Hello,

We run a science centre and buy exhibits together with partner museums. We would like a life-size seated robot, in white and orange, that plays a digital baby grand for visitors. We expect to order ten a year, at about €45,000 each without the piano. We take it that you have a general machine and fabrication shop, with the usual suppliers for castings, mouldings, composites, printed parts, sheet work, electronics and finishing.

The piano is fixed. It has 88 keys, white keys at 23.5 mm pitch, with their tops 765 mm above the floor. A key sinks 10 mm under 0.6 N, and the black keys start 56 mm behind the white key fronts. The keybed's underside is at 655 mm. The piano stands on castors and gets nudged. Small fittings may go under the keybed, where nobody sees them.

Visitors must believe that the robot itself plays. Tunes are in C major, and at least 36 white keys should be in reach. Each hand plays octave chords, and the right also plays quick runs over ten neighbouring white keys. A note repeats five times a second. A hand moves by an octave within 1.5 s. People several metres away should see which notes are struck. It should look at its audience, with a face that moves. Legs and pedals may stay still.

It plays ten minutes in every half hour, eight hours a day, indoors. There is one 220 V, 10 A socket and no compressed air. Its own noise must not spoil the music.

Limits: 1.25 m wide for our doors, 1.5 m deep behind the key fronts, 1.65 m high, and 180 kg without the piano. One technician must reach the equipment from behind.

Visitors stay behind a barrier. Its gate switch and our operator's desk, which has its own start and reset, must plug in. Electrics to IEC 60204-1. After a stop or a power cut the arms must not fall, and staff must be able to free anyone caught by one.

Regards,
Exhibitions manager

The designer's answer:

**What the keyboard asks of a player**

An octave is seven key pitches, 7 × 23.5 = 164.5 mm. A key needs only 0.6 N to sink, but a lively stroke needs more, so I design for 2 N at the fingertip. The tip waits 6 mm above the key and follows it 10 mm down, 16 mm in all. The heavy case is not the music but an arm held out in greeting.

**Arms, not a carriage**

A rail along the keyboard with a carriage for each hand would be stiffer and cheaper. But it would show, and the arms would only be dummies. So each arm has shoulder pitch, shoulder swing, elbow and wrist. The upper arm is 270 mm and the forearm 215 mm, which puts the elbow at about 836 mm, just above the keys.

The hand moves sideways on the swing. Its radius is 270 × sin 38° + 215 = 381 mm, so an octave takes asin(164.5 / 381) = 25.6° of the 30° available. The wrist turns back by the same angle and keeps the hand square. The swing axis leans 7° forward. An octave away the elbow stands 7° open from its mid-position, which makes the wrist's axis parallel to it, and the row of fingers stays level.

**One finger for each key**

A five-fingered hand would have to shift in the middle of a run, and a shift takes about a second. So the hands are combs at key pitch: twelve fingers on the right for runs, eight on the left for an octave. With an octave of travel either way they cover 40 white keys.

Each finger is a lever on a 6 mm pin, 114 mm to the tip and 56 mm to the tail. Ten degrees bring the tip down 19 mm. A micro servo with 0.22 N m at stall gives only 0.22 / 0.114 = 1.9 N. Twelve hobby servos would be strong enough, but weigh 12 × 56 = 670 g at the end of the arm. Twelve pneumatic pin cylinders of 6 mm bore weigh 12 × 18 = 216 g. The tail needs 2 × 114 / 56 = 4.1 N, and a cylinder has 7.4 N left at the end of its stroke. The price is a compressor in the seat.

The fingers are clear acrylic, laser-cut and faced to 10 mm. A blue lamp shines into each, so a striking finger lights up. Silicone caps meet the keys. The pin is carried after every fourth finger.

**Torque, joint by joint**

- **Pitch:** I estimate 1.8, 0.9 and 1.3 kg for upper arm, forearm and hand. Taken as fully straight, which the elbow doesn't quite allow, they act at 135, 378 and 545 mm and ask 13 N m. A 0.32 N m motor through a 100:1 strain-wave reducer at about 70% gives 22 N m.
- **Swing:** an octave in 0.7 s asks about 1.3 N m on some 0.35 kg m². On a raised arm the tilted axis also carries weight, an estimated 6.3 N m. The bought joint module gives 10 N m.
- **Elbow:** forearm and hand ask 4.5 N m. A 400 N ball-screw cylinder on a 28 mm lever gives 8.3 N m at its worst angle.
- **Wrist:** with the arm raised, the right hand's mass stands up to 0.12 m beside the axis and asks 1.3 × 9.81 × 0.12 = 1.5 N m. A bus servo and a 2:1 belt give 2 N m. At the 7 N m peak the belt pulls 7 / 0.0223 = 314 N, and it is rated 450 N. The small pulley runs in two bearings of its own, so the servo carries no belt pull.
- **Neck:** the turn uses the wrist's servo, pulleys and bearing sizes again. The nod needs 2 kg × 9.81 × 0.095 × sin 15° = 0.5 N m of its servo's 3 N m.

Both pitch drives sit on a frame bolted to a 60 × 60 × 3 steel spine. If both peak together, 2 × 54 = 108 N m bends the spine by less than 15 MPa, even across its bolt holes.

**When the drives go dead**

Pitch, swing and elbow have power-off brakes. Wrist and nod servos have none. A tongue on the forearm therefore runs between two polyurethane-sleeved pins on the hand plate, which catch the hand at 32°. Two pins in the neck yoke stop the head at 16°.

A stop vents the air, and the fingers spring up. The drives brake, then lose their torque, and two contactors open. A key switch for each arm in the torso's back frees its pitch brake while the other hand carries the arm. The control supply dies in a power cut, so a 24 V battery on the tray feeds this release. Both arms' relays and brakes take 2 × 0.3 = 0.6 A, and its 1.2 Ah last 1.2 / 0.6 = 2 h on paper. Staff try both switches every month with the mains off.

**The seat is the plant room**

With no air in the hall, the compressor has to travel with the robot. It stands in the seat with supplies and controls, on one tray that slides out through a rear hatch. Four rubber mounts of 9 N/mm under 12 kg swing at 8.7 Hz. Of the compressor's 23 Hz they pass on about a sixth.

A fingertip is 13 mm wide on a 22.5 mm key, which leaves 4.75 mm either side. A nudged piano would soon put the fingers on the gaps. So two steel ties run from the seat to a pin each in bushes under the keybed.

**What ten a year allows**

The skin has 36 different nylon pieces. Moulds for all of them can't pay at ten a year within this price, and laminate needs a mould for each too. They are sintered in PA12, filled and painted, mostly with 3 mm walls, and their posts and screw wells come free. The seat is sawn steel tube, welded, with laser-cut and folded sheet. Most flat frame pieces are laser-cut. Metal pieces with seats for ball bearings are milled or turned. Motors, reducers, valves, cylinders and connectors are bought.

**Leads, assembly and service**

One trunk of cables and hoses runs under the seat top and up beside the spine. Each arm gets one power and bus cable and one bundle of finger tubes. Absolute encoders and servo potentiometers save any homing.

The seat is welded first, then come spine, waist, shoulder frame, legs, arms built on the bench, head and torso shells. The equipment tray and the piano come last. For service, the technician unscrews the door and its earth lead, pulls six coded plugs, removes four screws and slides the tray out to its stop, and beyond that only onto a support.

**Check against the brief**

- **Keys in reach:** met, 40 against 36. The hands are 131 mm apart at home, so one goes a full octave inward only when the other moves away. Black keys can't be played.
- **Octave in each hand, runs of ten:** met, with 8 and 12 fingers.
- **Octave shift in 1.5 s:** met on paper, 0.25 s to lift and 0.7 s to move.
- **Five repeats a second:** to be tested. At 300°/s a finger takes about 0.03 s to go down; valve, tube and the spring's return add to that.
- **Struck notes seen, noise, daily duty:** to be tested. The acrylic fingers run straight on their steel pin, so wear there needs watching and may call for bushes.
- **Looks at its audience:** met up to 40° to either side, as far as the neck turns; the eyes only move up and down. Where visitors stand is still to be asked; further round, the neck needs more range.
- **Moving face:** met, with eyes, lids, brows and jaw.
- **Life-size:** met, 1.46 − 0.55 = 0.91 m from seat to crown, as a grown man sits.
- **Nudged piano:** not shown. Only the grip of two M8 screws in slots keeps each tie from sliding or turning; the push it withstands has to be worked out, and if that is too little, each tie must be pinned to its pad once it is set.
- **Width:** met, 1.13 m of 1.25 m with the arms at home. **Depth:** met, 1.31 m of 1.5 m from key fronts to the rear stop button. **Height:** met at rest, 1.46 m of 1.65 m at the crown. An arm raised as far as it goes reaches about 1.6 m, but the right one about 1.65 m when swung 20° outward, and about 1.7 m with the hand turned as well. The controller has yet to be given a bar: past 30° of pitch it must keep swing and hand straight.
- **Mass:** met on paper, 143 kg of 180 kg. The finished seat may bring it nearer 162 kg; to be weighed.
- **One socket:** not shown. The ratings give 1,500 + 120 + 250 = 1,870 W, or 8.5 A, which leaves 1.5 A. Losses, the piano's own supply and the compressor's start are to be worked out and measured; if they take more, the controller must limit the drives.
- **Access from behind:** met for sliding the tray nearly half way out. Lifting its roughly 48 kg away takes two people. About 460 mm out it would tip off its runners, so two M8 screws in a pad on the tray meet the seat's rear rail at 380 mm. For more, every robot needs a support, which isn't in the model yet and must be sized for the tray: a low stand of two 40 mm tubes on screw feet, which hooks onto that rail, level with the runners. The technician sets it up, takes the two screws out and slides the tray onto it.
- **Desk and gate switch:** met, each has a socket at the back.
- **IEC 60204-1:** to be assessed.
- **Arms don't fall:** met on paper for swing (20 N m against 6.3) and elbow (900 × 8.3 / 400 = 18.7 N m against 4.5). Pitch is open: its motor's order must name a brake that holds 13 / 100 = 0.13 N m; an unbraked hand may swing to its buffer.
- **Freeing a person:** to be tested, after a stop and in a power cut alike, as the battery feeds the release: staff can lift the arm at the shoulder, but swing and elbow stay braked. A push at the wrist has to slip those brakes, of 20 N m and 900 N, and carry the weight too: (20 + 6.3) / 0.381 = 69 N for the swing and (900 × 0.028 + 4.5) / 0.215 = 138 N for the elbow, plus friction.
- **Price:** not costed. Sintered skins, repeated neck and wrist drives and plain sheet work serve it; a priced parts list has to prove it.

One more point is open: low over the keys, an arm meets the chest at an estimated 27° of inward swing, close to the 25.6° in use. Below 20° of pitch the controller must therefore stop the inward swing at 26°. The real angle is to be measured on each arm before it plays, and the stop has to stay short of it. If that costs the full octave, the hollow in the torso's flank must be deepened.

design.py (build123d, millimetres) builds the pieces and their assembly, and ends with product, the parts list, where each made piece names the folder of its shop programs. Its other words: bodies: what moves as one, the first standing still; joins: how the copies of a body hold; joints: a tree, each at 0 in the pose drawn; stops: copies that meet at the end of a range; loops: pins that close a linkage; couples: gears, screws, belts and cables; cables: drawn only; order: each copy with the way it comes from, and how far; show: about six seconds of the product at work; yearly: how many are made in a year; spec: the ratings, loads, sizes and flows of such a product; drives: what moves each axis; tools: tool points with their payload; tolerances: datums, sizes and fits that matter, by piece. Part 1 of 6:

FILE: design.py
"""Seated piano-playing exhibit robot. It faces +x, its left is +y."""
import math
from collections import defaultdict
from functools import cache

from build123d import *


# ---------------------------------------------------------------- sizes
KEY_PITCH, KEY_TOP, KEY_FRONT, KEY_LENGTH, KEYS = 23.5, 765, 530, 230, 52  # standard 88-key board
WALL = 3
THIN = 2.5                   # arm shells and hand covers
SEAM = 0.2                   # half of the gap at a seam
BOND = 0.1                   # glue line
LEAD_IN = 0.4                # chamfer at the mouth of a seat

# Seat cabinet
SEAT_BACK, SEAT_FRONT, SEAT_HALF, SEAT_HEIGHT = -750, 230, 565, 550
TUBE, TUBE_WALL, SEAT_SHEET = 40, 2, 2
FRAME_LOW, FRAME_TOP = 8, SEAT_HEIGHT - SEAT_SHEET
FRAME_HEIGHT, FRAME_MIDDLE = FRAME_TOP - FRAME_LOW, (FRAME_TOP + FRAME_LOW) / 2
PLUG_SHEET, PLUG_PLAY, FOOT_THREAD, FOOT_BASE, FOOT_STUD = 10, 0.4, 12, (30, 6), 34   # a levelling foot in each post, turned from outside with a flat spanner
SEAT_MIDDLE = (SEAT_BACK + SEAT_FRONT) / 2
LONG_RAIL, SHORT_RAIL = 2 * (SEAT_HALF - TUBE), SEAT_FRONT - SEAT_BACK - 2 * TUBE
PANEL_SHEET, PANEL_BEND, PANEL_FLANGE, PANEL_GAP = 1.5, 1.5, 25, 2
PANEL_HEIGHT = FRAME_HEIGHT - 2 * TUBE - 2 * PANEL_GAP
PANEL_SCREW_IN, PANEL_SCREW_UP, PANEL_PLAY = 17, 170, 0.8   # washers fill the play, as many as the welded opening needs
FRAME_HOLE = 5.5             # for 4.2 screws whose places depend on the welded frame or on a sintered shell
FAN, FAN_PITCH, FAN_DEPTH = 120, 105, 25        # standard 120 mm fan
BACK_SCREWS = [(y * (SEAT_HALF - TUBE / 2), z) for y in (-1, 1) for z in (-195, 0, 195)]
FAN_HOLE = 4.4
BACK_CONTROLS = {"Stop button": (-470, 160), "Guard socket": (-470, 90), "Station socket": (-470, 30), "Network socket": (-470, -30)}
INLET_AT, BACK_EARTH, CONTROL_HOLE = (470, -120), (470, -200), 22.3   # standard 22 mm controls
HATCH, DOOR, DOOR_SCREWS, CLINCH_HOLE = (790, FRAME_HEIGHT - 2 * TUBE), (850, 510), (824, 340), 6.4   # the tray slides out through the back
TRAY_LENGTH, TRAY_WIDTH, TRAY_SHEET = SHORT_RAIL - 20, 760, 4
RUNNER_Y, RUNNER_RISE = 200, 12                 # the nuts under the tray pass over the rear rail
TRAY_SCREWS = [(x, y * RUNNER_Y) for x in (-420, -240) for y in (-1, 1)]
STOP_BOX_AT, STOP_BOX, STOP_BOX_HOLE = (-350, -480), (70, 70, 60), 16   # on the open side of the seat, in sight of the hands
STOP_BOX_SCREWS = (56, 56)
HANGERS, HANGER_Z, HANGER_SHEET = (-330, -130), 472, 4   # they carry the trunk above the tray's way

# Two ties locate the piano by a pin each under its keybed, so that the keys stay under the fingers
KEYBED_FRONT, KEYBED_LOW = 556, 655
TIE_Y, TIE_WIDTH, TIE_SHEET, TIE_ANGLE = 120, 50, 6, 16
TIE_PAD_X, TIE_PAD, TIE_PAD_SHEET, TIE_FOOT, TIE_HEAD = 205, (40, 56), 10, 50, 90
TIE_SCREWS, TIE_SLOT, TIE_PIN_X, TIE_PIN, TIE_THREAD = (-13, 13), 6, 600, (8, 16), 10

# Spine and shoulder frame
SPINE, SPINE_WALL, SPINE_X, SPINE_TOP = 60, 3, -20, 1026
FOOT, FOOT_SHEET, FOOT_X, FOOT_BOLTS = 170, 10, 15, 130
TRUNK_X, TRUNK_HOLE = 39, 40
SPINE_REAR, SPINE_FACE = SPINE_X - SPINE / 2, SPINE_X + SPINE / 2
SPINE_BOLTS = [(y, z) for y in (-18, 18) for z in (945, 1008)]
SPINE_DOWELS = sorted({(0, z) for y, z in SPINE_BOLTS})
BACK_SHEET, BACK_LOW, BACK_HIGH = 8, 925, 1108
MOUNT_Y, MOUNT_SHEET, MOUNT_HALF = 124, 10, 46
MOUNT_SCREWS = (-30, 30)
DECK_Z, DECK_SHEET, DECK_HALF, DECK_SCREW = 1089, 10, 44, 38
BACK_BOSSES = [(y, z) for y in (-102, 102) for z in (945, 1085)]

# Torso
AXIS_X = 8                   # neck and shoulders stand in this plane, and so does the torso's seam
TORSO_LOW, TORSO_HALF = 816, 195
TORSO_PROFILE = [(-10, 1154), (45, 1147), (95, 1116), (128, 1068), (152, 1000), (166, 925), (163, 860), (140, 795), (20, 765),
                 (-62, 795), (-86, 900), (-110, 1020), (-104, 1103), (-62, 1145)]  # x, z in the middle
TORSO_TAPER, TORSO_DROOP = 0.35, 36
FLANK_LOW, FLANK_HIGH = (148, 830), (186, 1110)  # y, z of the flat flank
FLANK_DISH = [(-38, 842), (-56, 930), (-68, 1030), (-52, 1096), (-14, 1114), (30, 1098), (70, 1052), (100, 990), (115, 915), (100, 842), (25, 830)]
ARM_HOLE = [(-20, 1016, 12), (26, 1016, 10), (36, 1046, 6), (68, 1046, 8), (48, 1086, 25), (-20, 1094, 20)]
TORSO_POSTS = [(y * side, z) for side in (-1, 1) for y, z in ((108, 1122), (118, 850))]
NECK_DISH_AT, NECK_DISH = (52, 0, 1170), (135, 112, 62)
WINDOW_HALF, WINDOW_LOW, WINDOW_HIGH, WINDOW_SHEET, WINDOW_LAP = 122, 897, 1060, 2, 10
TRIM = 2.5
COLLAR_TILT, COLLAR_INNER, COLLAR_OUTER = 42, (116, 159), (163, 232)  # half width and drop of its two edges
BAND_OUTER, BAND_INNER, BELLY_ARCH = (726, 196), (763, 129), (792, 66)  # centre height, radius
ARCH_BEVEL = 138             # from here forward the arch widens at 45 degrees
RELEASE_AT, RELEASE_FACE, RELEASE_WALL, RELEASE_WELL = (90, 885), -70, 4, 34   # y, z of the key switch that frees each arm's brake, sunk in the back
SILL = (167, 1012.5, 8)      # y, z and size of the round sill on which the looms slide through an arm hole

# Waist, hips and legs
WAIST_X, PELVIS_TOP, DRUM_TOP, DRUM_R, WAIST_BORE = 15, 670, 708, 126, 78
WAIST_SCREW_R, WAIST_SCREWS = 96, (60, 180, 300)
BELLY_TOP, BELLY_PAD = 813, 112
DOME_Z, DOME_R, DOME_SCREWS = 800, 54, [(y, 785) for y in (-24, 24)]
PELVIS_BACK, PELVIS_WIDEST, PELVIS_FRONT, PELVIS_CREST = -128, -55, 168, 798
PELVIS_SCREWS = [(x, y) for x in (PELVIS_BACK + 14, PELVIS_FRONT - 14) for y in (-100, 100)]
HIP_X, HIP_Y, HIP_Z, HIP_YAW = 5, 174, 652, 12   # where the hip's axis leaves the pelvis; it is turned forward
HIP_R, HIP_THICK, HIP_FLOOR, HIP_WELL, HIP_SCREW_R, HIP_SCREWS = 120, 62, 24, 60, 34, (30, 150, 270)
SCALLOPS, SCALLOP_R, SCALLOP_DEPTH = 6, 56, 20
HIP_AXLE, AXLE_IN, AXLE_END, HIP_BALL = 25, 20, 84, 52
KNUCKLE_AT, KNUCKLE_R, KNUCKLE_LENGTH, KNUCKLE_CROSS = 72, 27, 78, 42
THIGH_LENGTH, THIGH_D, THIGH_SPIGOT = 236, 42, 20
KNEE_R, KNEE_FLAT, KNEE_SCREW, KNEE_SOCKET = 33, 28, 19, 22
SHIN_LEAN, SHIN_SPLAY, SHIN_ROD = 17.5, 8, 20
SHIN_TOP, SHIN_CUFF, SHIN_FOOT = 52, 218, 558

# Arms
SHOULDER_Y, SHOULDER_Z = 258, 1067
ARM_LEAN, UPPER_ARM, FOREARM = 31, 270, 215
SWING_TILT = 7               # the swing axis leans forward; an octave away the wrist's axis is parallel to it, and the row of fingers is level
SWING_LEAN = ARM_LEAN + SWING_TILT
CAP_R, CAP_DISC, CAP_FACE = 54, 72, 56
CAP_SKIRT, CAP_SKIRT_R, CAP_SKIRT_BACK = 56, 48, 3
UPPER_ROWS = [(30, -52, 52, 47, 2.4), (100, -48, 48, 43, 2.4), (180, -42, 42, 38, 2.4), (260, -38, 37, 34, 2.4)]  # along, back, front, half width, fullness
UPPER_POSTS, UPPER_FREE_POST = [(100, -17), (205, -15)], (105, 34)
FORE_ROWS = [(0, -35, 33, 33, 2.5), (50, -41, 41, 38, 2.5), (105, -41, 39, 37, 2.6), (185, -36, 28.5, 31, 3.3), (250, -35, 27.5, 29, 3.7)]
FORE_POSTS, FORE_FREE_POSTS = [(70, -7), (165, -7)], [(68, 22), (160, 24)]
WRIST_NOSE = 29
TONGUE_WIDTH, TONGUE_REACH, NOSE_SLANT = 8, 39, 60   # the forearm beam ends in a tongue between the hand's two buffers
LOOM_CLAMP, LOOM_CLAMP_LENGTH, LOOM_D = (98, -35), 10, 10.5   # the shells of the upper arm close on the taped air loom

# Hands: the right has twelve fingers; the left cover is shorter, and has eight
FINGERS = {"R": 12, "L": 8}
FIRST_FINGER, HAND_END = 35.75, 16.75     # outboard of the wrist; from the last finger to the cover's end
HAND_BACK, HAND_FRONT, HAND_TOP, HAND_LOW = 8, 110, 33, -28
HAND_SHEET, HAND_POSTS = 5, (18, 76)
FINGER_PIN, FINGER_PIN_D = (102, -6.5), 6
FINGER_WIDTH, FINGER_TAIL, TAIL_RISE, STROKE = 10, 56, 5, 10
FINGER_KNEE, FINGER_DROP, FINGER_END = (73, -9), 47, 60
SUPPORT, SUPPORT_IN, SUPPORT_SCREWS = 8, 7.5, (91, 104)
MIDDLE_SUPPORT, BAY = 12, 4  # the pin is carried after every fourth finger
LIGHT_FACE, LIGHT_Z, LIGHT_HEIGHT, LAMP_Z = 86, 16.5, 24, 7.5   # a board on the supports shines a blue lamp into each finger

# Neck and head; the head's sizes are from its centre
HEAD_Z, HEAD_TURN, NOD_DROP = 1327, -13, 95
FACE_ROWS = [(-150, 22, 46, 13, 2), (-143, -5, 70, 38, 2), (-120, -35, 93, 65, 2.1), (-85, -62, 109, 87, 2.2), (-40, -90, 119, 102, 2.3),
             (0, -100, 121, 108, 2.3), (40, -100, 115, 104, 2.3), (72, -90, 100, 92, 2.3)]
SKULL_ROWS = [(-140, -86, 68, 70, 2), (-90, -104, 85, 90, 2), (-45, -122, 110, 110, 2.1), (0, -132, 130, 119, 2.15), (40, -130, 132, 119, 2.15),
              (68, -120, 121, 110, 2.15), (100, -95, 92, 86, 2.1), (122, -58, 52, 51, 2), (132, -26, 20, 22, 2), (134, -9, 3, 6, 2)]
BRIM, FACE_TOP, NAPE = 63, 62, -134
EYE_X, EYE_Y, EYE_Z, EYE_R, EYE_FLAT, EYE_SHAFT = 82, 49, -14, 34, 32, 5
PUPIL, PUPIL_OUT = 13, 16
LID_GAP, LID_WALL, LID_EDGE, LID_BACK = 0.6, 1.6, 33, 108
BROW_Z, BROW_OUT, BROW_FOOT, BROW_STAND, BROW_SLOT = 41, 31, 90, 44, 12
MOUTH_HALF, MOUTH_TOP, JAW_AT = 34, -86, (20, -38)
JAW_OPEN, JAW_SWING = 6, 20
EAR_AT, EAR_R, EAR_Y, EAR_HEIGHT, EAR_SCREWS = (-14, -6), 60, 112, 26, (-26, 26)
SKULL_SCREWS = [(56, y) for y in (-77, 77)]


# ---------------------------------------------------------------- sketches, holes and lofts
CUT, KEEP = Mode.SUBTRACT, Mode.INTERSECT
X, Y, Z = Vector(1, 0, 0), Vector(0, 1, 0), Vector(0, 0, 1)
SIDES = {"R": -1, "L": 1}
PITCH = {1.6: 0.35, 2: 0.4, 2.5: 0.45, 3: 0.5, 4: 0.7, 5: 0.8, 6: 1, 8: 1.25, 10: 1.5, 12: 1.75}
CLEAR = {1.6: 1.8, 2: 2.4, 2.5: 2.9, 3: 3.4, 4: 4.5, 5: 5.5, 6: 6.6, 8: 9, 10: 11}
PILOT = {2.2: 1.7, 2.9: 2.3, 3.5: 2.8, 4.2: 3.3}
SLIDE = 2                    # a belt servo slides so far each way to tension its belt
INSERT_D, INSERT_LENGTH = 4, 4
BEARINGS = {"608": (8, 12.5, 22, 7), "6002": (15, 20.4, 32, 9), "623": (3, 5.2, 10, 4), "688": (8, 10.6, 16, 5), "6704": (20, 23, 27, 4)}  # bore, inner ring, outside, width
PRESS, SLIP = 0.01, 0.02     # on k5 journals and in N7 seats; play of a journal that takes retaining compound
DRILLED = []                 # the drilled, reamed and tapped holes of the piece in hand


def sin(a):
    return math.sin(math.radians(a))


def cos(a):
    return math.cos(math.radians(a))


def polar(r, a, at=(0, 0)):
    return at[0] + r * cos(a), at[1] + r * sin(a)


def circle(d, count, first=0, at=(0, 0)):
    """Places on a bolt circle."""
    return [polar(d / 2, first + 360 * k / count, at) for k in range(count)]


def grid(a, b, at=(0, 0)):
    return [(at[0] + i * a / 2, at[1] + j * b / 2) for i in (-1, 1) for j in (-1, 1)]


def point(axis, level, p):
    """A point of the plane across X (y, z), Y (x, z) or Z (x, y)."""
    return Vector(level, p[0], p[1]) if axis.X else Vector(p[0], level, p[1]) if axis.Y else Vector(p[0], p[1], level)


def on(axis, level, places):
    return [point(axis, level, p) for p in places]


def facing(axis, edges):
    face = Face(Wire(edges))
    return face if face.normal_at().dot(axis) > 0 else -face


def sketch(axis, level, corners):
    """A closed outline across that axis; a corner's third number is its radius."""
    spots, ends, edges = on(axis, level, corners), [], []
    for k, p in enumerate(spots):
        r = corners[k][2] if len(corners[k]) > 2 else 0
        a, b = (spots[k - 1] - p).normalized(), (spots[(k + 1) % len(spots)] - p).normalized()
        half = a.get_angle(b) / 2
        run = r * cos(half) / sin(half)
        ends.append((p + a * run, p + (a + b).normalized() * (r / sin(half) - r) if r else None, p + b * run))
    for (start, middle, end), after in zip(ends, ends[1:] + ends[:1]):
        if middle is not None:
            edges.append(Edge.make_three_point_arc(start, middle, end))
        if (after[0] - end).length > 1e-6:
            edges.append(Edge.make_line(end, after[0]))
    return facing(axis, edges)


def oblong(u0, u1, v0, v1, r=0):
    return [(u0, v0, r), (u1, v0, r), (u1, v1, r), (u0, v1, r)]


def centred(size, r=0, at=(0, 0)):
    return oblong(at[0] - size[0] / 2, at[0] + size[0] / 2, at[1] - size[1] / 2, at[1] + size[1] / 2, r)


def slot(d, at, slide=SLIDE):
    """For a screw that slides along X."""
    return centred((d + 2 * slide, d), d / 2, at)


def disc(axis, level, d, at=(0, 0)):
    return facing(axis, [Edge.make_circle(d / 2, Plane(point(axis, level, at), z_dir=axis))])


def curve(axis, level, places):
    """A smooth closed outline through these places."""
    return facing(axis, [Edge.make_spline(on(axis, level, places), periodic=True)])


def rod(d, start, along, length):
    return Solid.make_cylinder(d / 2, length, Plane(Vector(start), z_dir=along))


def block(xs, ys, zs):
    return Solid.make_box(*(abs(b - a) for a, b in (xs, ys, zs)), Plane((min(xs), min(ys), min(zs))))


def ball(r, at=(0, 0, 0), pole=Z):
    return Solid.make_sphere(r, Plane(Vector(at), z_dir=pole))


def turned(profile, mode=Mode.ADD):
    """Revolves a profile (radius, z) about Z."""
    return revolve(sketch(Y, 0, profile), Axis.Z, mode=mode)


def bosses(d, places, along, length):
    add([rod(d, p, along, length) for p in places])


def holes(d, places, along, depth):
    add([rod(d, p, along, depth) for p in places], mode=CUT)


def seats(d, places, along, depth):
    holes(d, places, along, depth)
    add([Solid.make_cone(d / 2 + LEAD_IN, d / 2, LEAD_IN, Plane(Vector(p), z_dir=along)) for p in places], mode=CUT)


def drilled(d, places, along, depth, ream=False, through=True):
    (seats if ream else holes)(d, places, along, depth)
    if not through:
        add([Solid.make_cone(d / 2, 0, 0.3 * d, Plane(Vector(p) + along * depth, z_dir=along)) for p in places], mode=CUT)
    DRILLED.extend(dict(at=Vector(p), along=along, d=d, depth=depth, ream=ream, through=through) for p in places)


def tapped(d, places, along, depth, through=False, pitch=None):
    """Threads at their major diameter; under a blind one the core hole runs on for three pitches."""
    pitch = pitch or PITCH[d]
    holes(d, places, along, depth)
    if not through:
        holes(round(d - pitch, 1), places, along, depth + 3 * pitch)
    DRILLED.extend(dict(at=Vector(p), along=along, d=d, depth=depth, pitch=pitch, through=through) for p in places)


def seat_bore(size):
    return BEARINGS[size][2] - PRESS


def insert_seat(place, along):
    """For an M3 heat-set insert whose set screw bears on a shaft."""
    holes(INSERT_D, [place], along, INSERT_LENGTH)
    holes(CLEAR[3], [place], along, INSERT_LENGTH + 1.5)


def even(rows, count):
    """Rows at even steps, on curves that never overshoot the given ones."""
    steps = [math.hypot(b[0] - a[0], max(abs(v - u) for u, v in zip(a[1:4], b[1:4]))) for a, b in zip(rows, rows[1:])]
    rates = [[(v - u) / h for u, v in zip(a, b)] for a, b, h in zip(rows, rows[1:], steps)]
    slopes = [rates[0], *([2 * p * q / (p + q) if p * q > 0 else 0 for p, q in zip(a, b)] for a, b in zip(rates, rates[1:])), rates[-1]]
    out = []
    for i in range(count):
        s, k = i * sum(steps) / (count - 1), 0
        while k < len(steps) - 1 and s > steps[k]:
            s, k = s - steps[k], k + 1
        t, h = s / steps[k], steps[k]
        out.append([(1 + 2 * t) * (1 - t) ** 2 * a + t * (1 - t) ** 2 * h * p + t * t * (3 - 2 * t) * b + t * t * (t - 1) * h * q
                    for a, b, p, q in zip(rows[k], rows[k + 1], slopes[k], slopes[k + 1])])
    return out


def body(axis, rows, wall=0, count=12, seam=247.5):
    """A smooth solid along X or Z through rows (along, back, front, half width, fullness); with a wall, the room inside it."""
    rows, sections = even(rows, count), []
    for k, (s, back, front, half, n) in enumerate(rows):
        a, b = rows[max(k - 1, 0)], rows[min(k + 1, count - 1)]
        run, rise = b[0] - a[0], ((b[2] - b[1]) - (a[2] - a[1])) / 4 + (b[3] - a[3]) / 2
        inward, onward = wall * run / math.hypot(run, rise), wall * rise / math.hypot(run, rise)
        places = []
        for i in range(16):
            c, d = cos(seam + 22.5 * i), sin(seam + 22.5 * i)
            reach = (abs(c) ** n + abs(d) ** n) ** (-1 / n)
            u, v = (back + front) / 2 + ((front - back) / 2 - inward) * c * reach, (half - inward) * d * reach
            places.append((v, u) if axis.X else (u, v))
        sections.append(Wire([Edge.make_spline(on(axis, s + onward, places), periodic=True, parameters=list(range(17)))]))
    return Solid.make_loft(sections)


def inset(places, by):
    """An outline that runs clockwise, moved inward."""
    out = []
    for a, p, b in zip(places[-1:] + places, places, places[1:] + places[:1]):
        du, dv = b[0] - a[0], b[1] - a[1]
        out.append((p[0] + by * dv / math.hypot(du, dv), p[1] - by * du / math.hypot(du, dv)))
    return out


def egg(at, radii):
    """An ellipsoid with its poles on Y."""
    a, b, c = radii
    sphere = Solid.make_sphere(1, Plane((0, 0, 0), x_dir=Z, z_dir=Y))
    return sphere.transform_geometry(Matrix([[a, 0, 0, at[0]], [0, b, 0, at[1]], [0, 0, c, at[2]], [0, 0, 0, 1]]))


def handed(make, side):
    """The left piece as drawn, the right one mirrored."""
    with BuildPart() as piece:
        add(make() if side == "L" else mirror(make(), Plane.XZ, mode=Mode.PRIVATE))
    return piece.part


def largest(shape):
    return max(shape.solids(), key=lambda s: s.volume)


# ---------------------------------------------------------------- torso skin
@cache
def torso_form(wall):
    """The barrel of the torso, lofted from flank to flank."""
    sections = []
    for k in range(-3, 4):
        f = k / 3
        narrow, droop = 1 - TORSO_TAPER * f * f, TORSO_DROOP * f ** 4
        places = [(x * narrow, z - droop * (z - TORSO_LOW) / 340) for x, z in TORSO_PROFILE]
        places = inset(places, wall * math.hypot(1, 0.55 * f))
        places = places[8:] + places[:8]
        sections.append(Wire([Edge.make_spline(on(Y, f * TORSO_HALF, places), periodic=True, parameters=list(range(len(places) + 1)))]))
    return Solid.make_loft(sections)


def flank(z):
    (y0, z0), (y1, z1) = FLANK_LOW, FLANK_HIGH
    return y0 + (y1 - y0) * (z - z0) / (z1 - z0)


def between_flanks(wall, low):
    corners = [(side * (flank(z) - wall), z) for side, z in ((-1, low), (1, low), (1, 1160), (-1, 1160))]
    return Solid.extrude(sketch(X, -150, corners), X * 350)


def arch(circle_, start=60):
    return rod(2 * circle_[1], (start, 0, circle_[0]), X, 140)


def bib(edge):
    """A prism that slants down into the chest, and gives an edge of the collar."""
    plane = Plane((-40, 0, 1186), x_dir=Y, z_dir=(cos(COLLAR_TILT), 0, sin(COLLAR_TILT)))
    plane = plane.offset(-60)
    return Solid.extrude(Face(Wire([Edge.make_ellipse(*edge, plane)])), plane.z_dir * 200)


RELEASES = {side: (s * RELEASE_AT[0], RELEASE_AT[1]) for side, s in SIDES.items()}


@cache
def torso_shell():
    with BuildPart() as room:
        add(torso_form(WALL))
        add(between_flanks(WALL + 5, TORSO_LOW + WALL), mode=KEEP)
        add(egg(NECK_DISH_AT, [r + WALL for r in NECK_DISH]), mode=CUT)
        holes(13, on(X, -150, TORSO_POSTS), X, 350)
        holes(14, on(X, SPINE_REAR - BACK_SHEET, BACK_BOSSES), -X, 80)
        holes(RELEASE_WELL + 2 * WALL, on(X, RELEASE_FACE + RELEASE_WALL, RELEASES.values()), -X, 40)
    with BuildPart() as shell:
        add(torso_form(0))
        add(between_flanks(0, TORSO_LOW), mode=KEEP)
        add(egg(NECK_DISH_AT, NECK_DISH), mode=CUT)
        for side in (-1, 1):
            rims = [[Vector(x, side * (flank(z) - deep), z) for x, z in inset(FLANK_DISH, by)] for deep, by in ((-1, -2), (5, 10))]
            add(Solid.make_loft([Wire([Edge.make_spline(r, periodic=True, parameters=list(range(len(r) + 1)))]) for r in rims]), mode=CUT)
        add(room.part, mode=CUT)
        for y in (-200, 160):
            extrude(sketch(Y, y, ARM_HOLE), 40, mode=CUT)
        bosses(SILL[2], [(ARM_HOLE[0][0] + 2, side * SILL[0], SILL[1]) for side in (-1, 1)], X, ARM_HOLE[1][0] - ARM_HOLE[0][0] - 2)
        holes(80, [(AXIS_X, 0, 1100)], Z, 40)
        extrude(sketch(Z, TORSO_LOW - 1, oblong(SPINE_REAR - 4, 125, -70, 70, 12)), 6, mode=CUT)
    return shell.part


def arch_bevel(more):
    return Solid.make_cone(BELLY_ARCH[1] - 4 + more, BELLY_ARCH[1] + 36 + more, 40, Plane((ARCH_BEVEL - 4, 0, BELLY_ARCH[0]), z_dir=X))


def make_torso_front():
    with BuildPart() as piece:
        add(torso_shell())
        add(arch_bevel(1.5 * WALL) & block((100, 200), (-120, 120), (TORSO_LOW + 1, 920)) & torso_form(WALL / 2))
        add(arch_bevel(0), mode=CUT)
        add(block((AXIS_X + SEAM, 200), (-200, 200), (800, 1200)), mode=KEEP)
        bosses(13, on(X, AXIS_X - SEAM, TORSO_POSTS), X, 2)
        opening = block((70, 200), (-WINDOW_HALF, WINDOW_HALF), (WINDOW_LOW, WINDOW_HIGH))
        add(opening.cut(bib([r - 6 for r in COLLAR_OUTER]), arch((BAND_OUTER[0], BAND_OUTER[1] - 6))), mode=CUT)
        add(arch(BELLY_ARCH, 85), mode=CUT)
        holes(PILOT[4.2], on(X, AXIS_X - SEAM, TORSO_POSTS), X, 18)
    return piece.part


def make_torso_back():
    face = SPINE_REAR - BACK_SHEET
    with BuildPart() as piece:
        add(torso_shell())
        add(block((AXIS_X - SEAM, -200), (-200, 200), (800, 1200)), mode=KEEP)
        holes(CLEAR[4], on(X, AXIS_X, TORSO_POSTS), -X, 6)
        holes(9, on(X, AXIS_X - SEAM - 4, TORSO_POSTS), -X, 130)
        holes(CLEAR[4], on(X, face, BACK_BOSSES), -X, 6)
        holes(9, on(X, face - 4, BACK_BOSSES), -X, 80)
        holes(RELEASE_WELL, on(X, RELEASE_FACE, RELEASES.values()), -X, 40)
        holes(CONTROL_HOLE, on(X, RELEASE_FACE, RELEASES.values()), X, RELEASE_WALL)
        add([block((-130, -70), (-60, 60), (z, z + 5)) for z in (*range(890, 950, 12), *range(1022, 1094, 12))], mode=CUT)  # vents: in below, out by the motors
    return piece.part


def veneer(area, outer, inner):
    """The layer of the torso's form between two depths, within an area."""
    return largest((torso_form(outer) & area).cut(torso_form(inner)))


def make_collar():
    with BuildPart() as area:
        add(bib(COLLAR_OUTER))
        add(bib(COLLAR_INNER), mode=CUT)
        add(block((AXIS_X + 1, 200), (-180, 180), (1000, 1200)), mode=KEEP)
    with BuildPart() as piece:
        add(veneer(area.part, -TRIM - BOND, -BOND))
    return piece.part


def make_belly_band():
    with BuildPart() as area:
        add(arch(BAND_OUTER))
        add(arch(BAND_INNER), mode=CUT)
        extrude(sketch(X, 0, [(-104, 828), (104, 828), (146, 858), (146, 950), (-146, 950), (-146, 858)]), 220, mode=KEEP)
    with BuildPart() as piece:
        add(veneer(area.part, -TRIM - BOND, -BOND))
    return piece.part


WINDOW_BOX = (60, 200), (-WINDOW_HALF - WINDOW_LAP, WINDOW_HALF + WINDOW_LAP), (WINDOW_LOW - WINDOW_LAP, WINDOW_HIGH + WINDOW_LAP)


def make_chest_window():
    """It is bonded with an elastic adhesive, as it grows less than the shell."""
    with BuildPart() as piece:
        add(veneer(block(*WINDOW_BOX), WALL + BOND, WALL + BOND + WINDOW_SHEET))
    return piece.part


# ---------------------------------------------------------------- waist, hips and legs
WAIST_PLACES = [polar(WAIST_SCREW_R, a) for a in WAIST_SCREWS]
HIP_PLACES = [polar(HIP_SCREW_R, a) for a in HIP_SCREWS]


def hip_frame(side):
    """Z runs out along the hip's axis from the pelvis, Y is up."""
    out = Vector(sin(HIP_YAW), side * cos(HIP_YAW), 0)
    return Location(Plane((HIP_X, side * HIP_Y, HIP_Z), x_dir=Z.cross(out), z_dir=out))


def pelvis_form(wall):
    side = lambda x: HIP_Y - (x - HIP_X) * sin(HIP_YAW) / cos(HIP_YAW) - wall / cos(HIP_YAW)
    half = [(PELVIS_FRONT - wall, side(PELVIS_FRONT - wall), 42 - wall), (PELVIS_WIDEST, side(PELVIS_WIDEST), 60 - wall), (PELVIS_BACK + wall, 150 - wall, 42 - wall)]
    crest = [(PELVIS_BACK - 5, 540), (PELVIS_BACK - 5, PELVIS_TOP), (-112, PELVIS_TOP, 10), (-36, PELVIS_CREST, 8), (14, PELVIS_CREST, 8), (58, 735, 10), (80, PELVIS_TOP, 12),
             (PELVIS_FRONT + 5, PELVIS_TOP), (PELVIS_FRONT + 5, 540)]
    with BuildPart() as form:
        extrude(sketch(Z, SEAT_HEIGHT - wall, half + [(x, -y, r) for x, y, r in half[::-1]]), 260)
        extrude(sketch(Y, -200, [(*p, *c[2:]) for p, c in zip(inset(crest, 1.3 * wall), crest)]), 400, mode=KEEP)
        add(rod(2 * (DRUM_R + 8 + wall), (WAIST_X, 0, PELVIS_TOP - 1.2 * wall), Z, 140), mode=CUT)
    return form.part


def make_pelvis():
    waist_screws = [(WAIST_X + x, y) for x, y in WAIST_PLACES]
    with BuildPart() as piece:
        add(pelvis_form(0))
        add(pelvis_form(WALL + 0.5), mode=CUT)
        for x, y in PELVIS_SCREWS:
            extrude(sketch(Z, SEAT_HEIGHT, oblong(*sorted((x - math.copysign(7, x), x + math.copysign(13, x))), y - 7, y + 7, 2)), 22)
        holes(PILOT[4.2], on(Z, SEAT_HEIGHT, PELVIS_SCREWS), Z, 18)
        bosses(12, on(Z, PELVIS_TOP, waist_screws), -Z, 18)
        holes(PILOT[4.2], on(Z, PELVIS_TOP, waist_screws), -Z, 18)
        holes(2 * WAIST_BORE, [(WAIST_X, 0, PELVIS_TOP + 1)], -Z, 8)
        for side in (-1, 1):
            with Locations(hip_frame(side)):
                bosses(11, on(Z, -1, HIP_PLACES), -Z, 15)
                bosses(HIP_AXLE + 10, [(0, 0, -1)], -Z, AXLE_IN + 4)
                holes(PILOT[3.5], on(Z, 1, HIP_PLACES), -Z, 17)
                holes(HIP_AXLE + 0.4, [(0, 0, 1)], -Z, AXLE_IN + 1)
                holes(CLEAR[8], [(0, 0, 0)], -Z, AXLE_IN + 6)
    return piece.part


def make_waist_drum():
    high = DRUM_TOP - PELVIS_TOP
    with BuildPart() as piece:
        turned([(WAIST_BORE, 0), (DRUM_R, 0), (DRUM_R, high, 2), (DRUM_R - 8, high), (DRUM_R - WALL, high - 6), (DRUM_R - WALL, WALL), (WAIST_BORE, WALL)])
        bosses(13, on(Z, 0, WAIST_PLACES), Z, high)
        holes(CLEAR[4], on(Z, 0, WAIST_PLACES), Z, high)
    return piece.part


def make_abdomen():
    high, pad = BELLY_TOP - DRUM_TOP, BELLY_PAD - WAIST_X
    screws = [(y, z - DRUM_TOP) for y, z in DOME_SCREWS]
    with BuildPart() as room:
        turned([(0, WALL), (117, WALL, 6), (122, 40, 80), (103, high + 1), (0, high + 1)])
        add(block((pad - WALL, 130), (-90, 90), (29, 120)), mode=CUT)
    with BuildPart() as piece:
        turned([(WAIST_BORE, 0), (120, 0, 8), (125, 40, 80), (106, high), (WAIST_BORE, high)])
        add(block((pad, 130), (-90, 90), (32, 120)), mode=CUT)
        add(room.part, mode=CUT)
        holes(CLEAR[4], on(Z, 0, WAIST_PLACES), Z, WALL)
        holes(3.8, on(X, pad, screws), -X, WALL)
    return piece.part


def make_waist_dome():
    screws = [(y, z - DOME_Z) for y, z in DOME_SCREWS]
    with BuildPart() as room:
        add(ball(DOME_R - WALL, (4, 0, 0), X))
        holes(10, on(X, -1, screws), X, 70)
    with BuildPart() as piece:
        add(ball(DOME_R, (4, 0, 0), X))
        add(room.part, mode=CUT)
        split(bisect_by=Plane.YZ)
        holes(PILOT[3.5], on(X, 0, screws), X, 14)
    return piece.part


def hip_form(wall):
    t, r = HIP_THICK - wall, HIP_R - wall
    with BuildPart() as form:
        turned([(0, -wall), (r, -wall), (r, t - 30, 10 - wall), (88 - wall / 2, t - 8), (84 - wall, t, 3), (HIP_WELL + wall, t, 2), (HIP_WELL + wall, HIP_FLOOR - wall), (0, HIP_FLOOR - wall)])
        for p in circle(2 * (HIP_R - SCALLOP_DEPTH + SCALLOP_R), SCALLOPS, 90):
            add(Solid.make_cone(SCALLOP_R + wall, SCALLOP_R + wall + 6, HIP_THICK + 10, Plane((*p, -5))), mode=CUT)
        add(block((-130, 130), (SEAT_HEIGHT + 1 - HIP_Z + wall, -130), (-10, 70)), mode=CUT)  # flat over the seat
    return form.part


def make_hip_disc():
    """Its axis is Z, and it lies on the pelvis at z = 0."""
    with BuildPart() as piece:
        add(hip_form(0))
        add(hip_form(WALL), mode=CUT)
        bosses(11, on(Z, 0, HIP_PLACES), Z, HIP_FLOOR - 1)
        bosses(HIP_AXLE + 10, [(0, 0, 0)], Z, HIP_FLOOR - 1)
        holes(3.8, on(Z, 0, HIP_PLACES), Z, 4)
        holes(7.5, on(Z, 4, HIP_PLACES), Z, HIP_FLOOR)
        holes(HIP_AXLE + 0.4, [(0, 0, 0)], Z, HIP_FLOOR)
    return piece.part


def make_hip_hub():
    seat = KNUCKLE_AT - HIP_FLOOR
    with BuildPart() as piece:
        add(ball(HIP_BALL, (0, 0, 2)))
        add(ball(HIP_BALL - WALL, (0, 0, 2)), mode=CUT)
        add(block((-60, 60), (-60, 60), (0, seat)), mode=KEEP)
        bosses(46, [(0, 0, seat)], -Z, WALL)
        bosses(HIP_AXLE + 10, [(0, 0, 0)], Z, seat)
        holes(HIP_AXLE + 0.4, [(0, 0, 0)], Z, seat)
    return piece.part


def thigh_frame(side):
    """X runs along the thigh from the hip's axis, Z is up."""
    return Pos((hip_frame(side) * Pos(0, 0, KNUCKLE_AT + KNUCKLE_CROSS)).position) * Rot(0, 0, -side * HIP_YAW)


def shin_frame(side):
    """X runs down the shin from the knee, Z forward."""
    return Pos((thigh_frame(side) * Pos(THIGH_LENGTH, 0, 0)).position) * Rot(-side * SHIN_SPLAY, 0, 0) * Rot(0, 90 - SHIN_LEAN, 0)


ANKLE = (shin_frame(1) * Pos(SHIN_FOOT, 0, 0)).position
UPPER_SHIN = [(-50, -50, 54, 52, 2.2), (40, -50, 54, 51, 2.2), (130, -48, 50, 47, 2.2), (SHIN_CUFF, -47, 48, 45, 2.2)]
LOWER_SHIN = [(SHIN_CUFF, -56, 58, 54, 2.2), (313, -58, 62, 57, 2.2), (443, -52, 60, 55, 2.2), (513, -46, 50, 50, 2.2), (SHIN_FOOT + 10, -42, 44, 46, 2.2)]


def shin_sleeve(start, end):
    """The sleeve on the shin rod, and its two webs."""
    return [rod(SHIN_ROD + 7, (start, 0, 0), X, end - start)] + [block((s, s + WALL), (-70, 70), (-15, 15)) for s in (start + 8, end - 60)]


def make_upper_shin():
    mouth = [(-75, 70), (-75, -70), (42, -70), (34, -20, 12), (-4, 4, 14), (-46, 70)]
    with BuildPart() as piece:
        add(body(X, UPPER_SHIN, count=4))
        add(body(X, [(s, b - 5, f + 5, h + 5, n) for s, b, f, h, n in UPPER_SHIN], count=4) & Solid.extrude(sketch(Y, -70, [(s + 20, *c) for s, *c in mouth]), Y * 140))
        add(body(X, [(-52, *UPPER_SHIN[0][1:]), *UPPER_SHIN[1:-1], (SHIN_CUFF + 2, *UPPER_SHIN[-1][1:])], WALL, 4).cut(*shin_sleeve(SHIN_TOP, SHIN_CUFF + 3)), mode=CUT)
        extrude(sketch(Y, -70, mouth), 140, mode=CUT)
        holes(SHIN_ROD + 0.4, [(0, 0, 0)], X, SHIN_CUFF)
    return piece.part


def make_lower_shin():
    with BuildPart() as piece:
        add(body(X, LOWER_SHIN, count=6))
        add(body(X, [(SHIN_CUFF + WALL, *LOWER_SHIN[0][1:]), *LOWER_SHIN[1:]], WALL, 6).cut(*shin_sleeve(SHIN_CUFF, SHIN_FOOT - 45)), mode=CUT)
        extrude(sketch(Y, -70, [(488, 80), (506, 44, 15), (SHIN_FOOT - 7, 20, 30), (SHIN_FOOT - 7, -24, 25), (515, -42, 8), (510, -80), (600, -80), (600, 80)]), 140, mode=CUT)
        holes(SHIN_ROD + 0.4, [(SHIN_CUFF, 0, 0)], X, SHIN_FOOT)
    return piece.part


SOLE_ROWS = [(0, -45, 188, 100, 2.4), (34, -45, 188, 100, 2.4), (58, -40, 175, 91, 2.4), (76, -30, 145, 70, 2.3), (84, -10, 105, 40, 2.2)]
VAMP_ROWS = [(40, -72, 132, 70, 2.6), (80, -70, 124, 66, 2.6), (106, -62, 100, 55, 2.4), (122, -52, 68, 42, 2.2), (128, -42, 40, 30, 2)]
HEEL, HEEL_DISC, TONGUE = (-68, 0, 42), 56, ((108, 0, 74), (44, 46, 26))


@cache
def left_shoe():
    """Its origin is on the floor under the ankle."""
    up = (shin_frame(1).position - ANKLE).normalized()
    ankle = Vector(0, 0, ANKLE.Z)
    with BuildPart() as form:
        add(body(Z, SOLE_ROWS, count=7))
        add(body(Z, VAMP_ROWS, count=6))
        add(ball(60, HEEL, Y) & block((-140, 0), (-70, 70), (0, 120)))  # heel
        bosses(HEEL_DISC, [Vector(HEEL) + (-14, -62, 8)], Y, 124)
        add(egg(*TONGUE))
    with BuildPart() as piece:
        add(form.part)
        add(body(Z, [(-1, *SOLE_ROWS[0][1:]), *SOLE_ROWS[1:]], 4, 7), mode=CUT)
        add(body(Z, VAMP_ROWS, 5, 6), mode=CUT)
        add(ball(56, HEEL, Y), mode=CUT)
        add(Solid.make_cone(41, 30, 59, Plane(ankle - up * 14, z_dir=up)))
        holes(20, [ankle], -up, 20)
        holes(SHIN_ROD + 0.4, [ankle + up * 15], up, 40)
        holes(CLEAR[8], [ankle], up, 20)
    return largest(piece.part)


def make_shoe(side):
    return handed(left_shoe, side)


# ---------------------------------------------------------------- arm and hand skin
# Upper arm: X runs from the shoulder to the elbow, Z forward. Forearm and hand: X forward, Z up.
ARM_GAP, ARM_SHEET, BEAM_HALF = 30, 4, 21
ARM_FACE = ARM_GAP / 2 + ARM_SHEET
PRONG = CAP_FACE - 4


@cache
def left_cap():
    skirt = lambda wall: [disc(X, 0, 2 * (CAP_R - wall)), disc(X, CAP_SKIRT, 2 * (CAP_SKIRT_R - wall), (0, -CAP_SKIRT_BACK))]
    top, half = SWING_TOP + BRACKET_SHEET + 1.5, (BRACKET_WIDTH / 2 + 1.5) / cos(SWING)
    wedge = [(way * (half + y * sin(SWING) / cos(SWING)), -y) for way, y in ((-1, 17), (1, 17), (1, 60), (-1, 60))]
    with BuildPart() as opening:   # on the inner side, for the bracket as the arm swings
        extrude(Rot(0, SWING_LEAN - 90, 0) * sketch(Z, top, wedge), -120)
        add(block((-15, 70), (-17, -60), (0, 38)))
        add(block((-70, 70), (-70, 0), (-70, PRONG)), mode=KEEP)
    with BuildPart() as piece:
        add(ball(CAP_R, pole=X) & block((-60, 0), (-60, 60), (-60, 60)))
        loft(skirt(0))
        turned([(0, 0), (CAP_DISC / 2, 0), (CAP_DISC / 2, CAP_FACE, 5), (0, CAP_FACE)])
        turned([(0, CAP_FACE + 2), (12, CAP_FACE + 2, 20), (22, CAP_FACE - 2.5, 2), (29, CAP_FACE + 0.5), (29, 70), (0, 70)], CUT)
        add(ball(CAP_R - WALL, pole=X) & block((-60, 0), (-60, 60), (-60, 60)), mode=CUT)
        loft(skirt(WALL), mode=CUT)
        add(block((-9, 60), (-15.3, 15.3), (0, PRONG)), mode=CUT)
        extrude(sketch(Y, -60, [(37, -60), (52, 20, 3), (28, 31, 3), (37, 38), (37, 70), (70, 70), (70, -60)]), 120, mode=CUT)
        add(opening.part, mode=CUT)
        holes(CLEAR[4], [(0, 0, 0)], Z, 70)
        holes(8.5, [(0, 0, PRONG + 3)], Z, 10)
    return largest(piece.part)


def make_shoulder_cap(side):
    return handed(left_cap, side)


def half_shell(form, room, way, posts, free_posts, seat, clamp=None):
    """One half of a limb's shell. The outer half's posts pass through the link; the inner half is screwed to them."""
    with BuildPart() as hollow:
        add(room)
        holes(11, on(Y, way * seat, posts), Y * way, 40)
        holes(9.4, on(Y, min(2 * way, 0), free_posts), Y * way, 60)
        if clamp:
            s, w = clamp
            add(block((s, s + LOOM_CLAMP_LENGTH), (-8, 8), (-60, w + 7)), mode=CUT)
            bosses(LOOM_D, [(s, 0, w)], X, LOOM_CLAMP_LENGTH)
    with BuildPart() as piece:
        add(form)
        add(hollow.part, mode=CUT)
        add(block((-20, 300), (way * SEAM, way * 60), (-70, 70)), mode=KEEP)
        if way > 0:
            bosses(7.6, on(Y, seat + 1, posts), -Y, 2 * seat + 0.8)
            bosses(6.6, on(Y, 1, free_posts), -Y, 3)
            holes(PILOT[2.9], on(Y, -seat, posts) + on(Y, -2, free_posts), Y, 13)
        else:
            add([rod(3.2, p + Y, -Y, 5).fuse(rod(6.2, p - Y * 3, -Y, 50)) for p in on(Y, -seat, posts) + on(Y, -2, free_posts)], mode=CUT)
    return piece.part


@cache
def upper_forms():
    ends = [(38, -62), (62, 62), (UPPER_ARM - 44, 62), (UPPER_ARM - 44, 20, 10), (UPPER_ARM - 17, 7, 8), (UPPER_ARM - 17, -62)]
    return body(X, UPPER_ROWS, count=4) & Solid.extrude(sketch(Y, -60, ends), Y * 120), body(X, UPPER_ROWS, THIN, 4)


@cache
def fore_forms():
    ends = [(6, -60), (6, 4, 10), (52, 42), (52, 60), (260, 60), (260, -18), (186, -18, 8), (172, -60)]
    plans = [[(-5, -50), (FOREARM - 20, -50), (FOREARM - 20, -r - 1), (FOREARM + r, -r - 1, r), (FOREARM + r, r + 1, r), (FOREARM - 20, r + 1), (FOREARM - 20, 50), (-5, 50)]
             for r in (WRIST_NOSE, WRIST_NOSE - THIN)]
    form, room = (body(X, FORE_ROWS, w, 7) & Solid.extrude(sketch(Z, -60, p), Z * 120) for w, p in zip((0, THIN), plans))
    return form & Solid.extrude(sketch(Y, -60, ends), Y * 120), room


@cache
def left_upper_shell(way):
    return half_shell(*upper_forms(), way, UPPER_POSTS, [UPPER_FREE_POST], ARM_FACE, LOOM_CLAMP)


@cache
def left_fore_shell(way):
    half = TONGUE_WIDTH / 2 + 1
    with BuildPart() as piece:
        add(half_shell(*fore_forms(), way, FORE_POSTS, FORE_FREE_POSTS, BEAM_HALF))
        extrude(sketch(X, FOREARM, oblong(-half, half, HAND_LOW, BEAM_TOP + 1, 1)), TONGUE_REACH, mode=CUT)  # for the beam's tongue
    return piece.part


def make_upper_shell(side, way):
    return handed(lambda: left_upper_shell(way), side)


def make_forearm_shell(side, way):
    return handed(lambda: left_fore_shell(way), side)


def finger_places(side):
    return [SIDES[side] * (FIRST_FINGER - k * KEY_PITCH) for k in range(FINGERS[side])]


def hand_ends(side, inward=0):
    places = finger_places(side)
    return min(places) - HAND_END + inward, max(places) + HAND_END - inward


def cover_screws(side):
    return [(x, y) for x in HAND_POSTS for y in hand_ends(side, 6.5)]


def make_hand_cover(side):
    (y0, y1), plate = hand_ends(side), HAND_LOW + HAND_SHEET
    with BuildPart() as piece:
        extrude(sketch(Y, y0, [(HAND_BACK, HAND_LOW), (HAND_FRONT, HAND_LOW), (HAND_FRONT, HAND_TOP, 14), (HAND_BACK, HAND_TOP, 4)]), y1 - y0)
        fillet([e for e in piece.edges() if abs(e.center().Y - (y0 + y1) / 2) > 1 and e.center().Z > HAND_LOW + 1], 3)
        room = [(HAND_BACK + THIN, HAND_LOW), (HAND_FRONT - THIN, HAND_LOW), (HAND_FRONT - THIN, HAND_TOP - THIN, 12), (HAND_BACK + THIN, HAND_TOP - THIN, 2)]
        extrude(sketch(Y, y0 + THIN, room), y1 - y0 - 2 * THIN, mode=CUT)
        add(block((HAND_FRONT - 5, 120), (y0 + THIN, y1 - THIN), (HAND_LOW, 10)), mode=CUT)
        extrude(sketch(Y, y0 - 1, oblong(FINGER_PIN[0] - 9, 125, FINGER_PIN[1] - 9, FINGER_PIN[1] + 9, 8)), y1 - y0 + 2, mode=CUT)
        extrude(sketch(X, 0, oblong(-42, 42, HAND_LOW - 10, HAND_TOP - THIN, 4)), HAND_BACK + THIN + 2, mode=CUT)
        bosses(8.4, on(Z, plate, cover_screws(side)), Z, HAND_TOP - plate - 2)
        holes(PILOT[2.9], on(Z, plate, cover_screws(side)), Z, 12)
    return piece.part


# ---------------------------------------------------------------- head skin
HEAD_GAP, HEAD_SHEET, HEAD_BAR = 42, 3, 10
HEAD_FACE = HEAD_GAP / 2 + HEAD_SHEET
CROWN_BARS, NAPE_BAR = [(40, FACE_TOP - 4 - HEAD_BAR / 2), (-22, FACE_TOP - 4 - HEAD_BAR / 2)], (-42, -45)
JAW_ARM, JAW_THICK, JAW_HEADING = 39, 4, -48
LID_R = EYE_R + LID_GAP + LID_WALL
LID_HUB, LID_LUG, CRANK, LINK_Y = 25.4, 89, 20, 6
CRANK_PIN_D, CRANK_PIN = 4, 5
MICRO_EARS, MICRO_OFFSET = 28, 5.5     # 9 g micro servo
HORN_SCREWS, HUB_D = (12, CRANK), 14


def brow_frame(side):
    """Z runs out of the forehead along the brow's axis, from the servo's ears; X along the servo."""
    out = Vector(cos(BROW_OUT), side * sin(BROW_OUT), 0)
    return Location(Plane(out * BROW_FOOT + Vector(0, 0, BROW_Z), x_dir=Z.cross(out), z_dir=out))


def brow_screws():
    return [(MICRO_OFFSET + way * MICRO_EARS / 2, 0) for way in (-1, 1)]


@cache
def face_form(wall):
    return body(Z, FACE_ROWS, wall, 11, seam=180)

def make_face():
    with BuildPart() as room:
        add(face_form(WALL))
        add(block((-120, 130), (-120, 120), (FACE_TOP - 4, 90)), mode=CUT)
        add([brow_frame(side) * rod(6, p, Z, 45) for side in (-1, 1) for p in on(Z, 0, brow_screws())], mode=CUT)
    with BuildPart() as piece:
        add(face_form(0))
        add(room.part, mode=CUT)
        extrude(sketch(Y, -125, [(140, FACE_TOP), (14, FACE_TOP), (12, -60, 30), (18, -124, 20), (34, -156), (140, -156)]), 250, mode=KEEP)
        extrude(sketch(Z, FACE_TOP - 4, oblong(-34, 20, -20, 20, 8)), 4)
        bosses(9, on(Z, FACE_TOP - 1, SKULL_SCREWS), -Z, 13)
        for side in (-1, 1):
            add(ball(LID_R + 0.8, (EYE_X, side * EYE_Y, EYE_Z), Y), mode=CUT)
            add([brow_frame(side) * s for s in [rod(9, (0, 0, 0), Z, 50), *(rod(PILOT[2.2], p, Z, 8) for p in on(Z, 0, brow_screws()))]], mode=CUT)
            add(brow_frame(side) * Solid.extrude(sketch(Z, 10, oblong(-3.5, 3.5, -BROW_SLOT, 2, 3)), Z * 30), mode=CUT)
        extrude(sketch(X, 20, [(-MOUTH_HALF, MOUTH_TOP, 5), (MOUTH_HALF, MOUTH_TOP, 5), (MOUTH_HALF, -160), (-MOUTH_HALF, -160)]), 120, mode=CUT)
        holes(CLEAR[4], [(x, 0, FACE_TOP) for x, z in CROWN_BARS], -Z, 4)
        holes(PILOT[3.5], on(Z, FACE_TOP, SKULL_SCREWS), -Z, 14)
    return largest(piece.part)


def make_skull():
    ear_screws = [(EAR_AT[0], EAR_AT[1] + z) for z in EAR_SCREWS]
    crown = (CROWN_BARS[1][0], 0)
    opening = [(150, BRIM), (46, BRIM, 14), (22, 44, 14), (8, -60, 30), (12, -122, 10), (4, NAPE, 3), (-150, NAPE), (-150, -150), (150, -150)]
    with BuildPart() as room:
        add(body(Z, SKULL_ROWS, WALL, 13, seam=180))
        holes(12, on(Z, FACE_TOP, SKULL_SCREWS + [crown]), Z, 80)
        add([rod(2 * (EAR_R + WALL), point(Y, side * (EAR_Y - WALL), EAR_AT), Y * side, 30) for side in (-1, 1)], mode=CUT)
    with BuildPart() as piece:
        add(body(Z, SKULL_ROWS, 0, 13, seam=180))
        bosses(2 * EAR_R - 4, [point(Y, -EAR_Y - 1, EAR_AT)], Y, 2 * EAR_Y + 2)  # pads under the ears
        add(room.part, mode=CUT)
        add([rod(2 * EAR_R + 0.6, point(Y, side * EAR_Y, EAR_AT), Y * side, 30) for side in (-1, 1)], mode=CUT)
        extrude(sketch(Y, -130, opening), 260, mode=CUT)
        bosses(11, on(Z, FACE_TOP, SKULL_SCREWS), Z, 4)
        for side in (-1, 1):
            holes(3.8, on(Y, side * EAR_Y, ear_screws), Y * -side, WALL)
        holes(CLEAR[4], on(Z, FACE_TOP, SKULL_SCREWS + [crown]), Z, 4)
        holes(8, on(Z, FACE_TOP + 4, SKULL_SCREWS + [crown]), Z, 80)
    return largest(piece.part)


def make_ear():
    screws = [(0, v) for v in EAR_SCREWS]
    with BuildPart() as room:
        turned([(0, -1), (EAR_R - WALL, -1), (EAR_R - WALL, 13.5, 11), (20, EAR_HEIGHT - WALL, 60), (0, EAR_HEIGHT - WALL)])
        holes(10, on(Z, -1, screws), Z, 40)
    with BuildPart() as piece:
        turned([(0, 0), (EAR_R, 0), (EAR_R, 16, 14), (20, EAR_HEIGHT, 63), (0, EAR_HEIGHT)])
        add(room.part, mode=CUT)
        holes(PILOT[3.5], on(Z, 0, screws), Z, 14)
    return piece.part


def make_jaw():
    """Its origin is the head's centre."""
    half = MOUTH_HALF - 3
    with BuildPart() as piece:
        add(face_form(5))
        add(face_form(5 + WALL), mode=CUT)
        extrude(sketch(X, 69, oblong(-half, half, -150, MOUTH_TOP - 2.5, 6)), 80, mode=KEEP)
        add(face_form(6) & block((62, 130), (-half + 2, half - 2), (MOUTH_TOP - 10, MOUTH_TOP - 6)))
        add(block((60, 72), (-JAW_ARM - JAW_THICK, JAW_ARM + JAW_THICK), (MOUTH_TOP - 9, MOUTH_TOP - 3)))
        for y in (JAW_ARM, -JAW_ARM - JAW_THICK):
            extrude(disc(Y, y, 18, JAW_AT), JAW_THICK)
            extrude(sketch(Y, y, [polar(6, JAW_HEADING + 90, JAW_AT), (72, MOUTH_TOP + 1), (72, MOUTH_TOP - 9), (58, MOUTH_TOP - 9), polar(6, JAW_HEADING - 90, JAW_AT)]), JAW_THICK)
        holes(CLEAR[3], on(Y, -JAW_ARM, [polar(r, JAW_HEADING, JAW_AT) for r in HORN_SCREWS]), -Y, JAW_THICK)
        drilled(BEARINGS["623"][2] + 0.05, [point(Y, JAW_ARM + JAW_THICK, JAW_AT)], -Y, JAW_THICK, ream=True)  # the ring is bonded in
    return largest(piece.part)


GAZE = Vector(cos(PUPIL_OUT), sin(PUPIL_OUT), 0)


@cache
def left_eyeball():
    with BuildPart() as piece:
        add(ball(EYE_R, pole=Y))
        add(ball(EYE_R - WALL, pole=Y).cut(rod(HUB_D, (0, -40, 0), Y, 80), rod(PUPIL + 5, GAZE * 22, GAZE, 20)), mode=CUT)
        add(block((-40, 40), (EYE_FLAT - EYE_Y, -40), (-40, 40)), mode=CUT)
        add(block((-14, -40), (-40, 40), (-40, 40)), mode=CUT)
        holes(EYE_SHAFT + 0.2, [(0, -40, 0)], Y, 80)
        holes(PUPIL + 2 * BOND, [GAZE * (EYE_R - 4)], GAZE, 10)
        insert_seat((-HUB_D / 2, 0, 0), X)
    return piece.part


def make_eyeball(side):
    return handed(left_eyeball, side)


def make_pupil():
    with BuildPart() as piece:
        turned([(0, 0), (PUPIL / 2, 0), (PUPIL / 2, 3.2), (3, 4, 12), (0, 4)])
    return piece.part


def make_lids():
    """Both lids on one bridge; the origin is on the eye axis."""
    sector = [(0, 0), polar(70, LID_EDGE), polar(70, LID_BACK)]
    with BuildPart() as piece:
        for side in (-1, 1):
            cheek = block((-50, 50), (side * LID_HUB, side * (EYE_FLAT - 0.5)), (-50, 50))
            lid = ball(LID_R, (0, side * EYE_Y, 0), Y).cut(ball(EYE_R + LID_GAP, (0, side * EYE_Y, 0), Y).cut(cheek))
            add(lid & Solid.extrude(sketch(Y, side * LID_HUB, sector), Y * side * (EYE_Y + 29 - LID_HUB)))
            bosses(14, [(0, side * LID_HUB, 0)], Y * side, EYE_FLAT - 0.5 - LID_HUB)
        extrude(sketch(Y, -LID_HUB - 1, [polar(r, a) for r, a in ((21, 48), (27, 48), (27, 68), (21, 68))]), 2 * LID_HUB + 2)
        extrude(sketch(Y, -LINK_Y - 5, [polar(21.5, 55), polar(26.5, 55), (*polar(CRANK + 6, LID_LUG + 12), 3), (*polar(CRANK - 4, LID_LUG + 18), 3)]), 5)
        bosses(CRANK_PIN_D, [point(Y, -LINK_Y, polar(CRANK, LID_LUG))], Y, CRANK_PIN)
        holes(EYE_SHAFT + 0.3, [(0, -EYE_FLAT, 0)], Y, 2 * EYE_FLAT)
    return piece.part
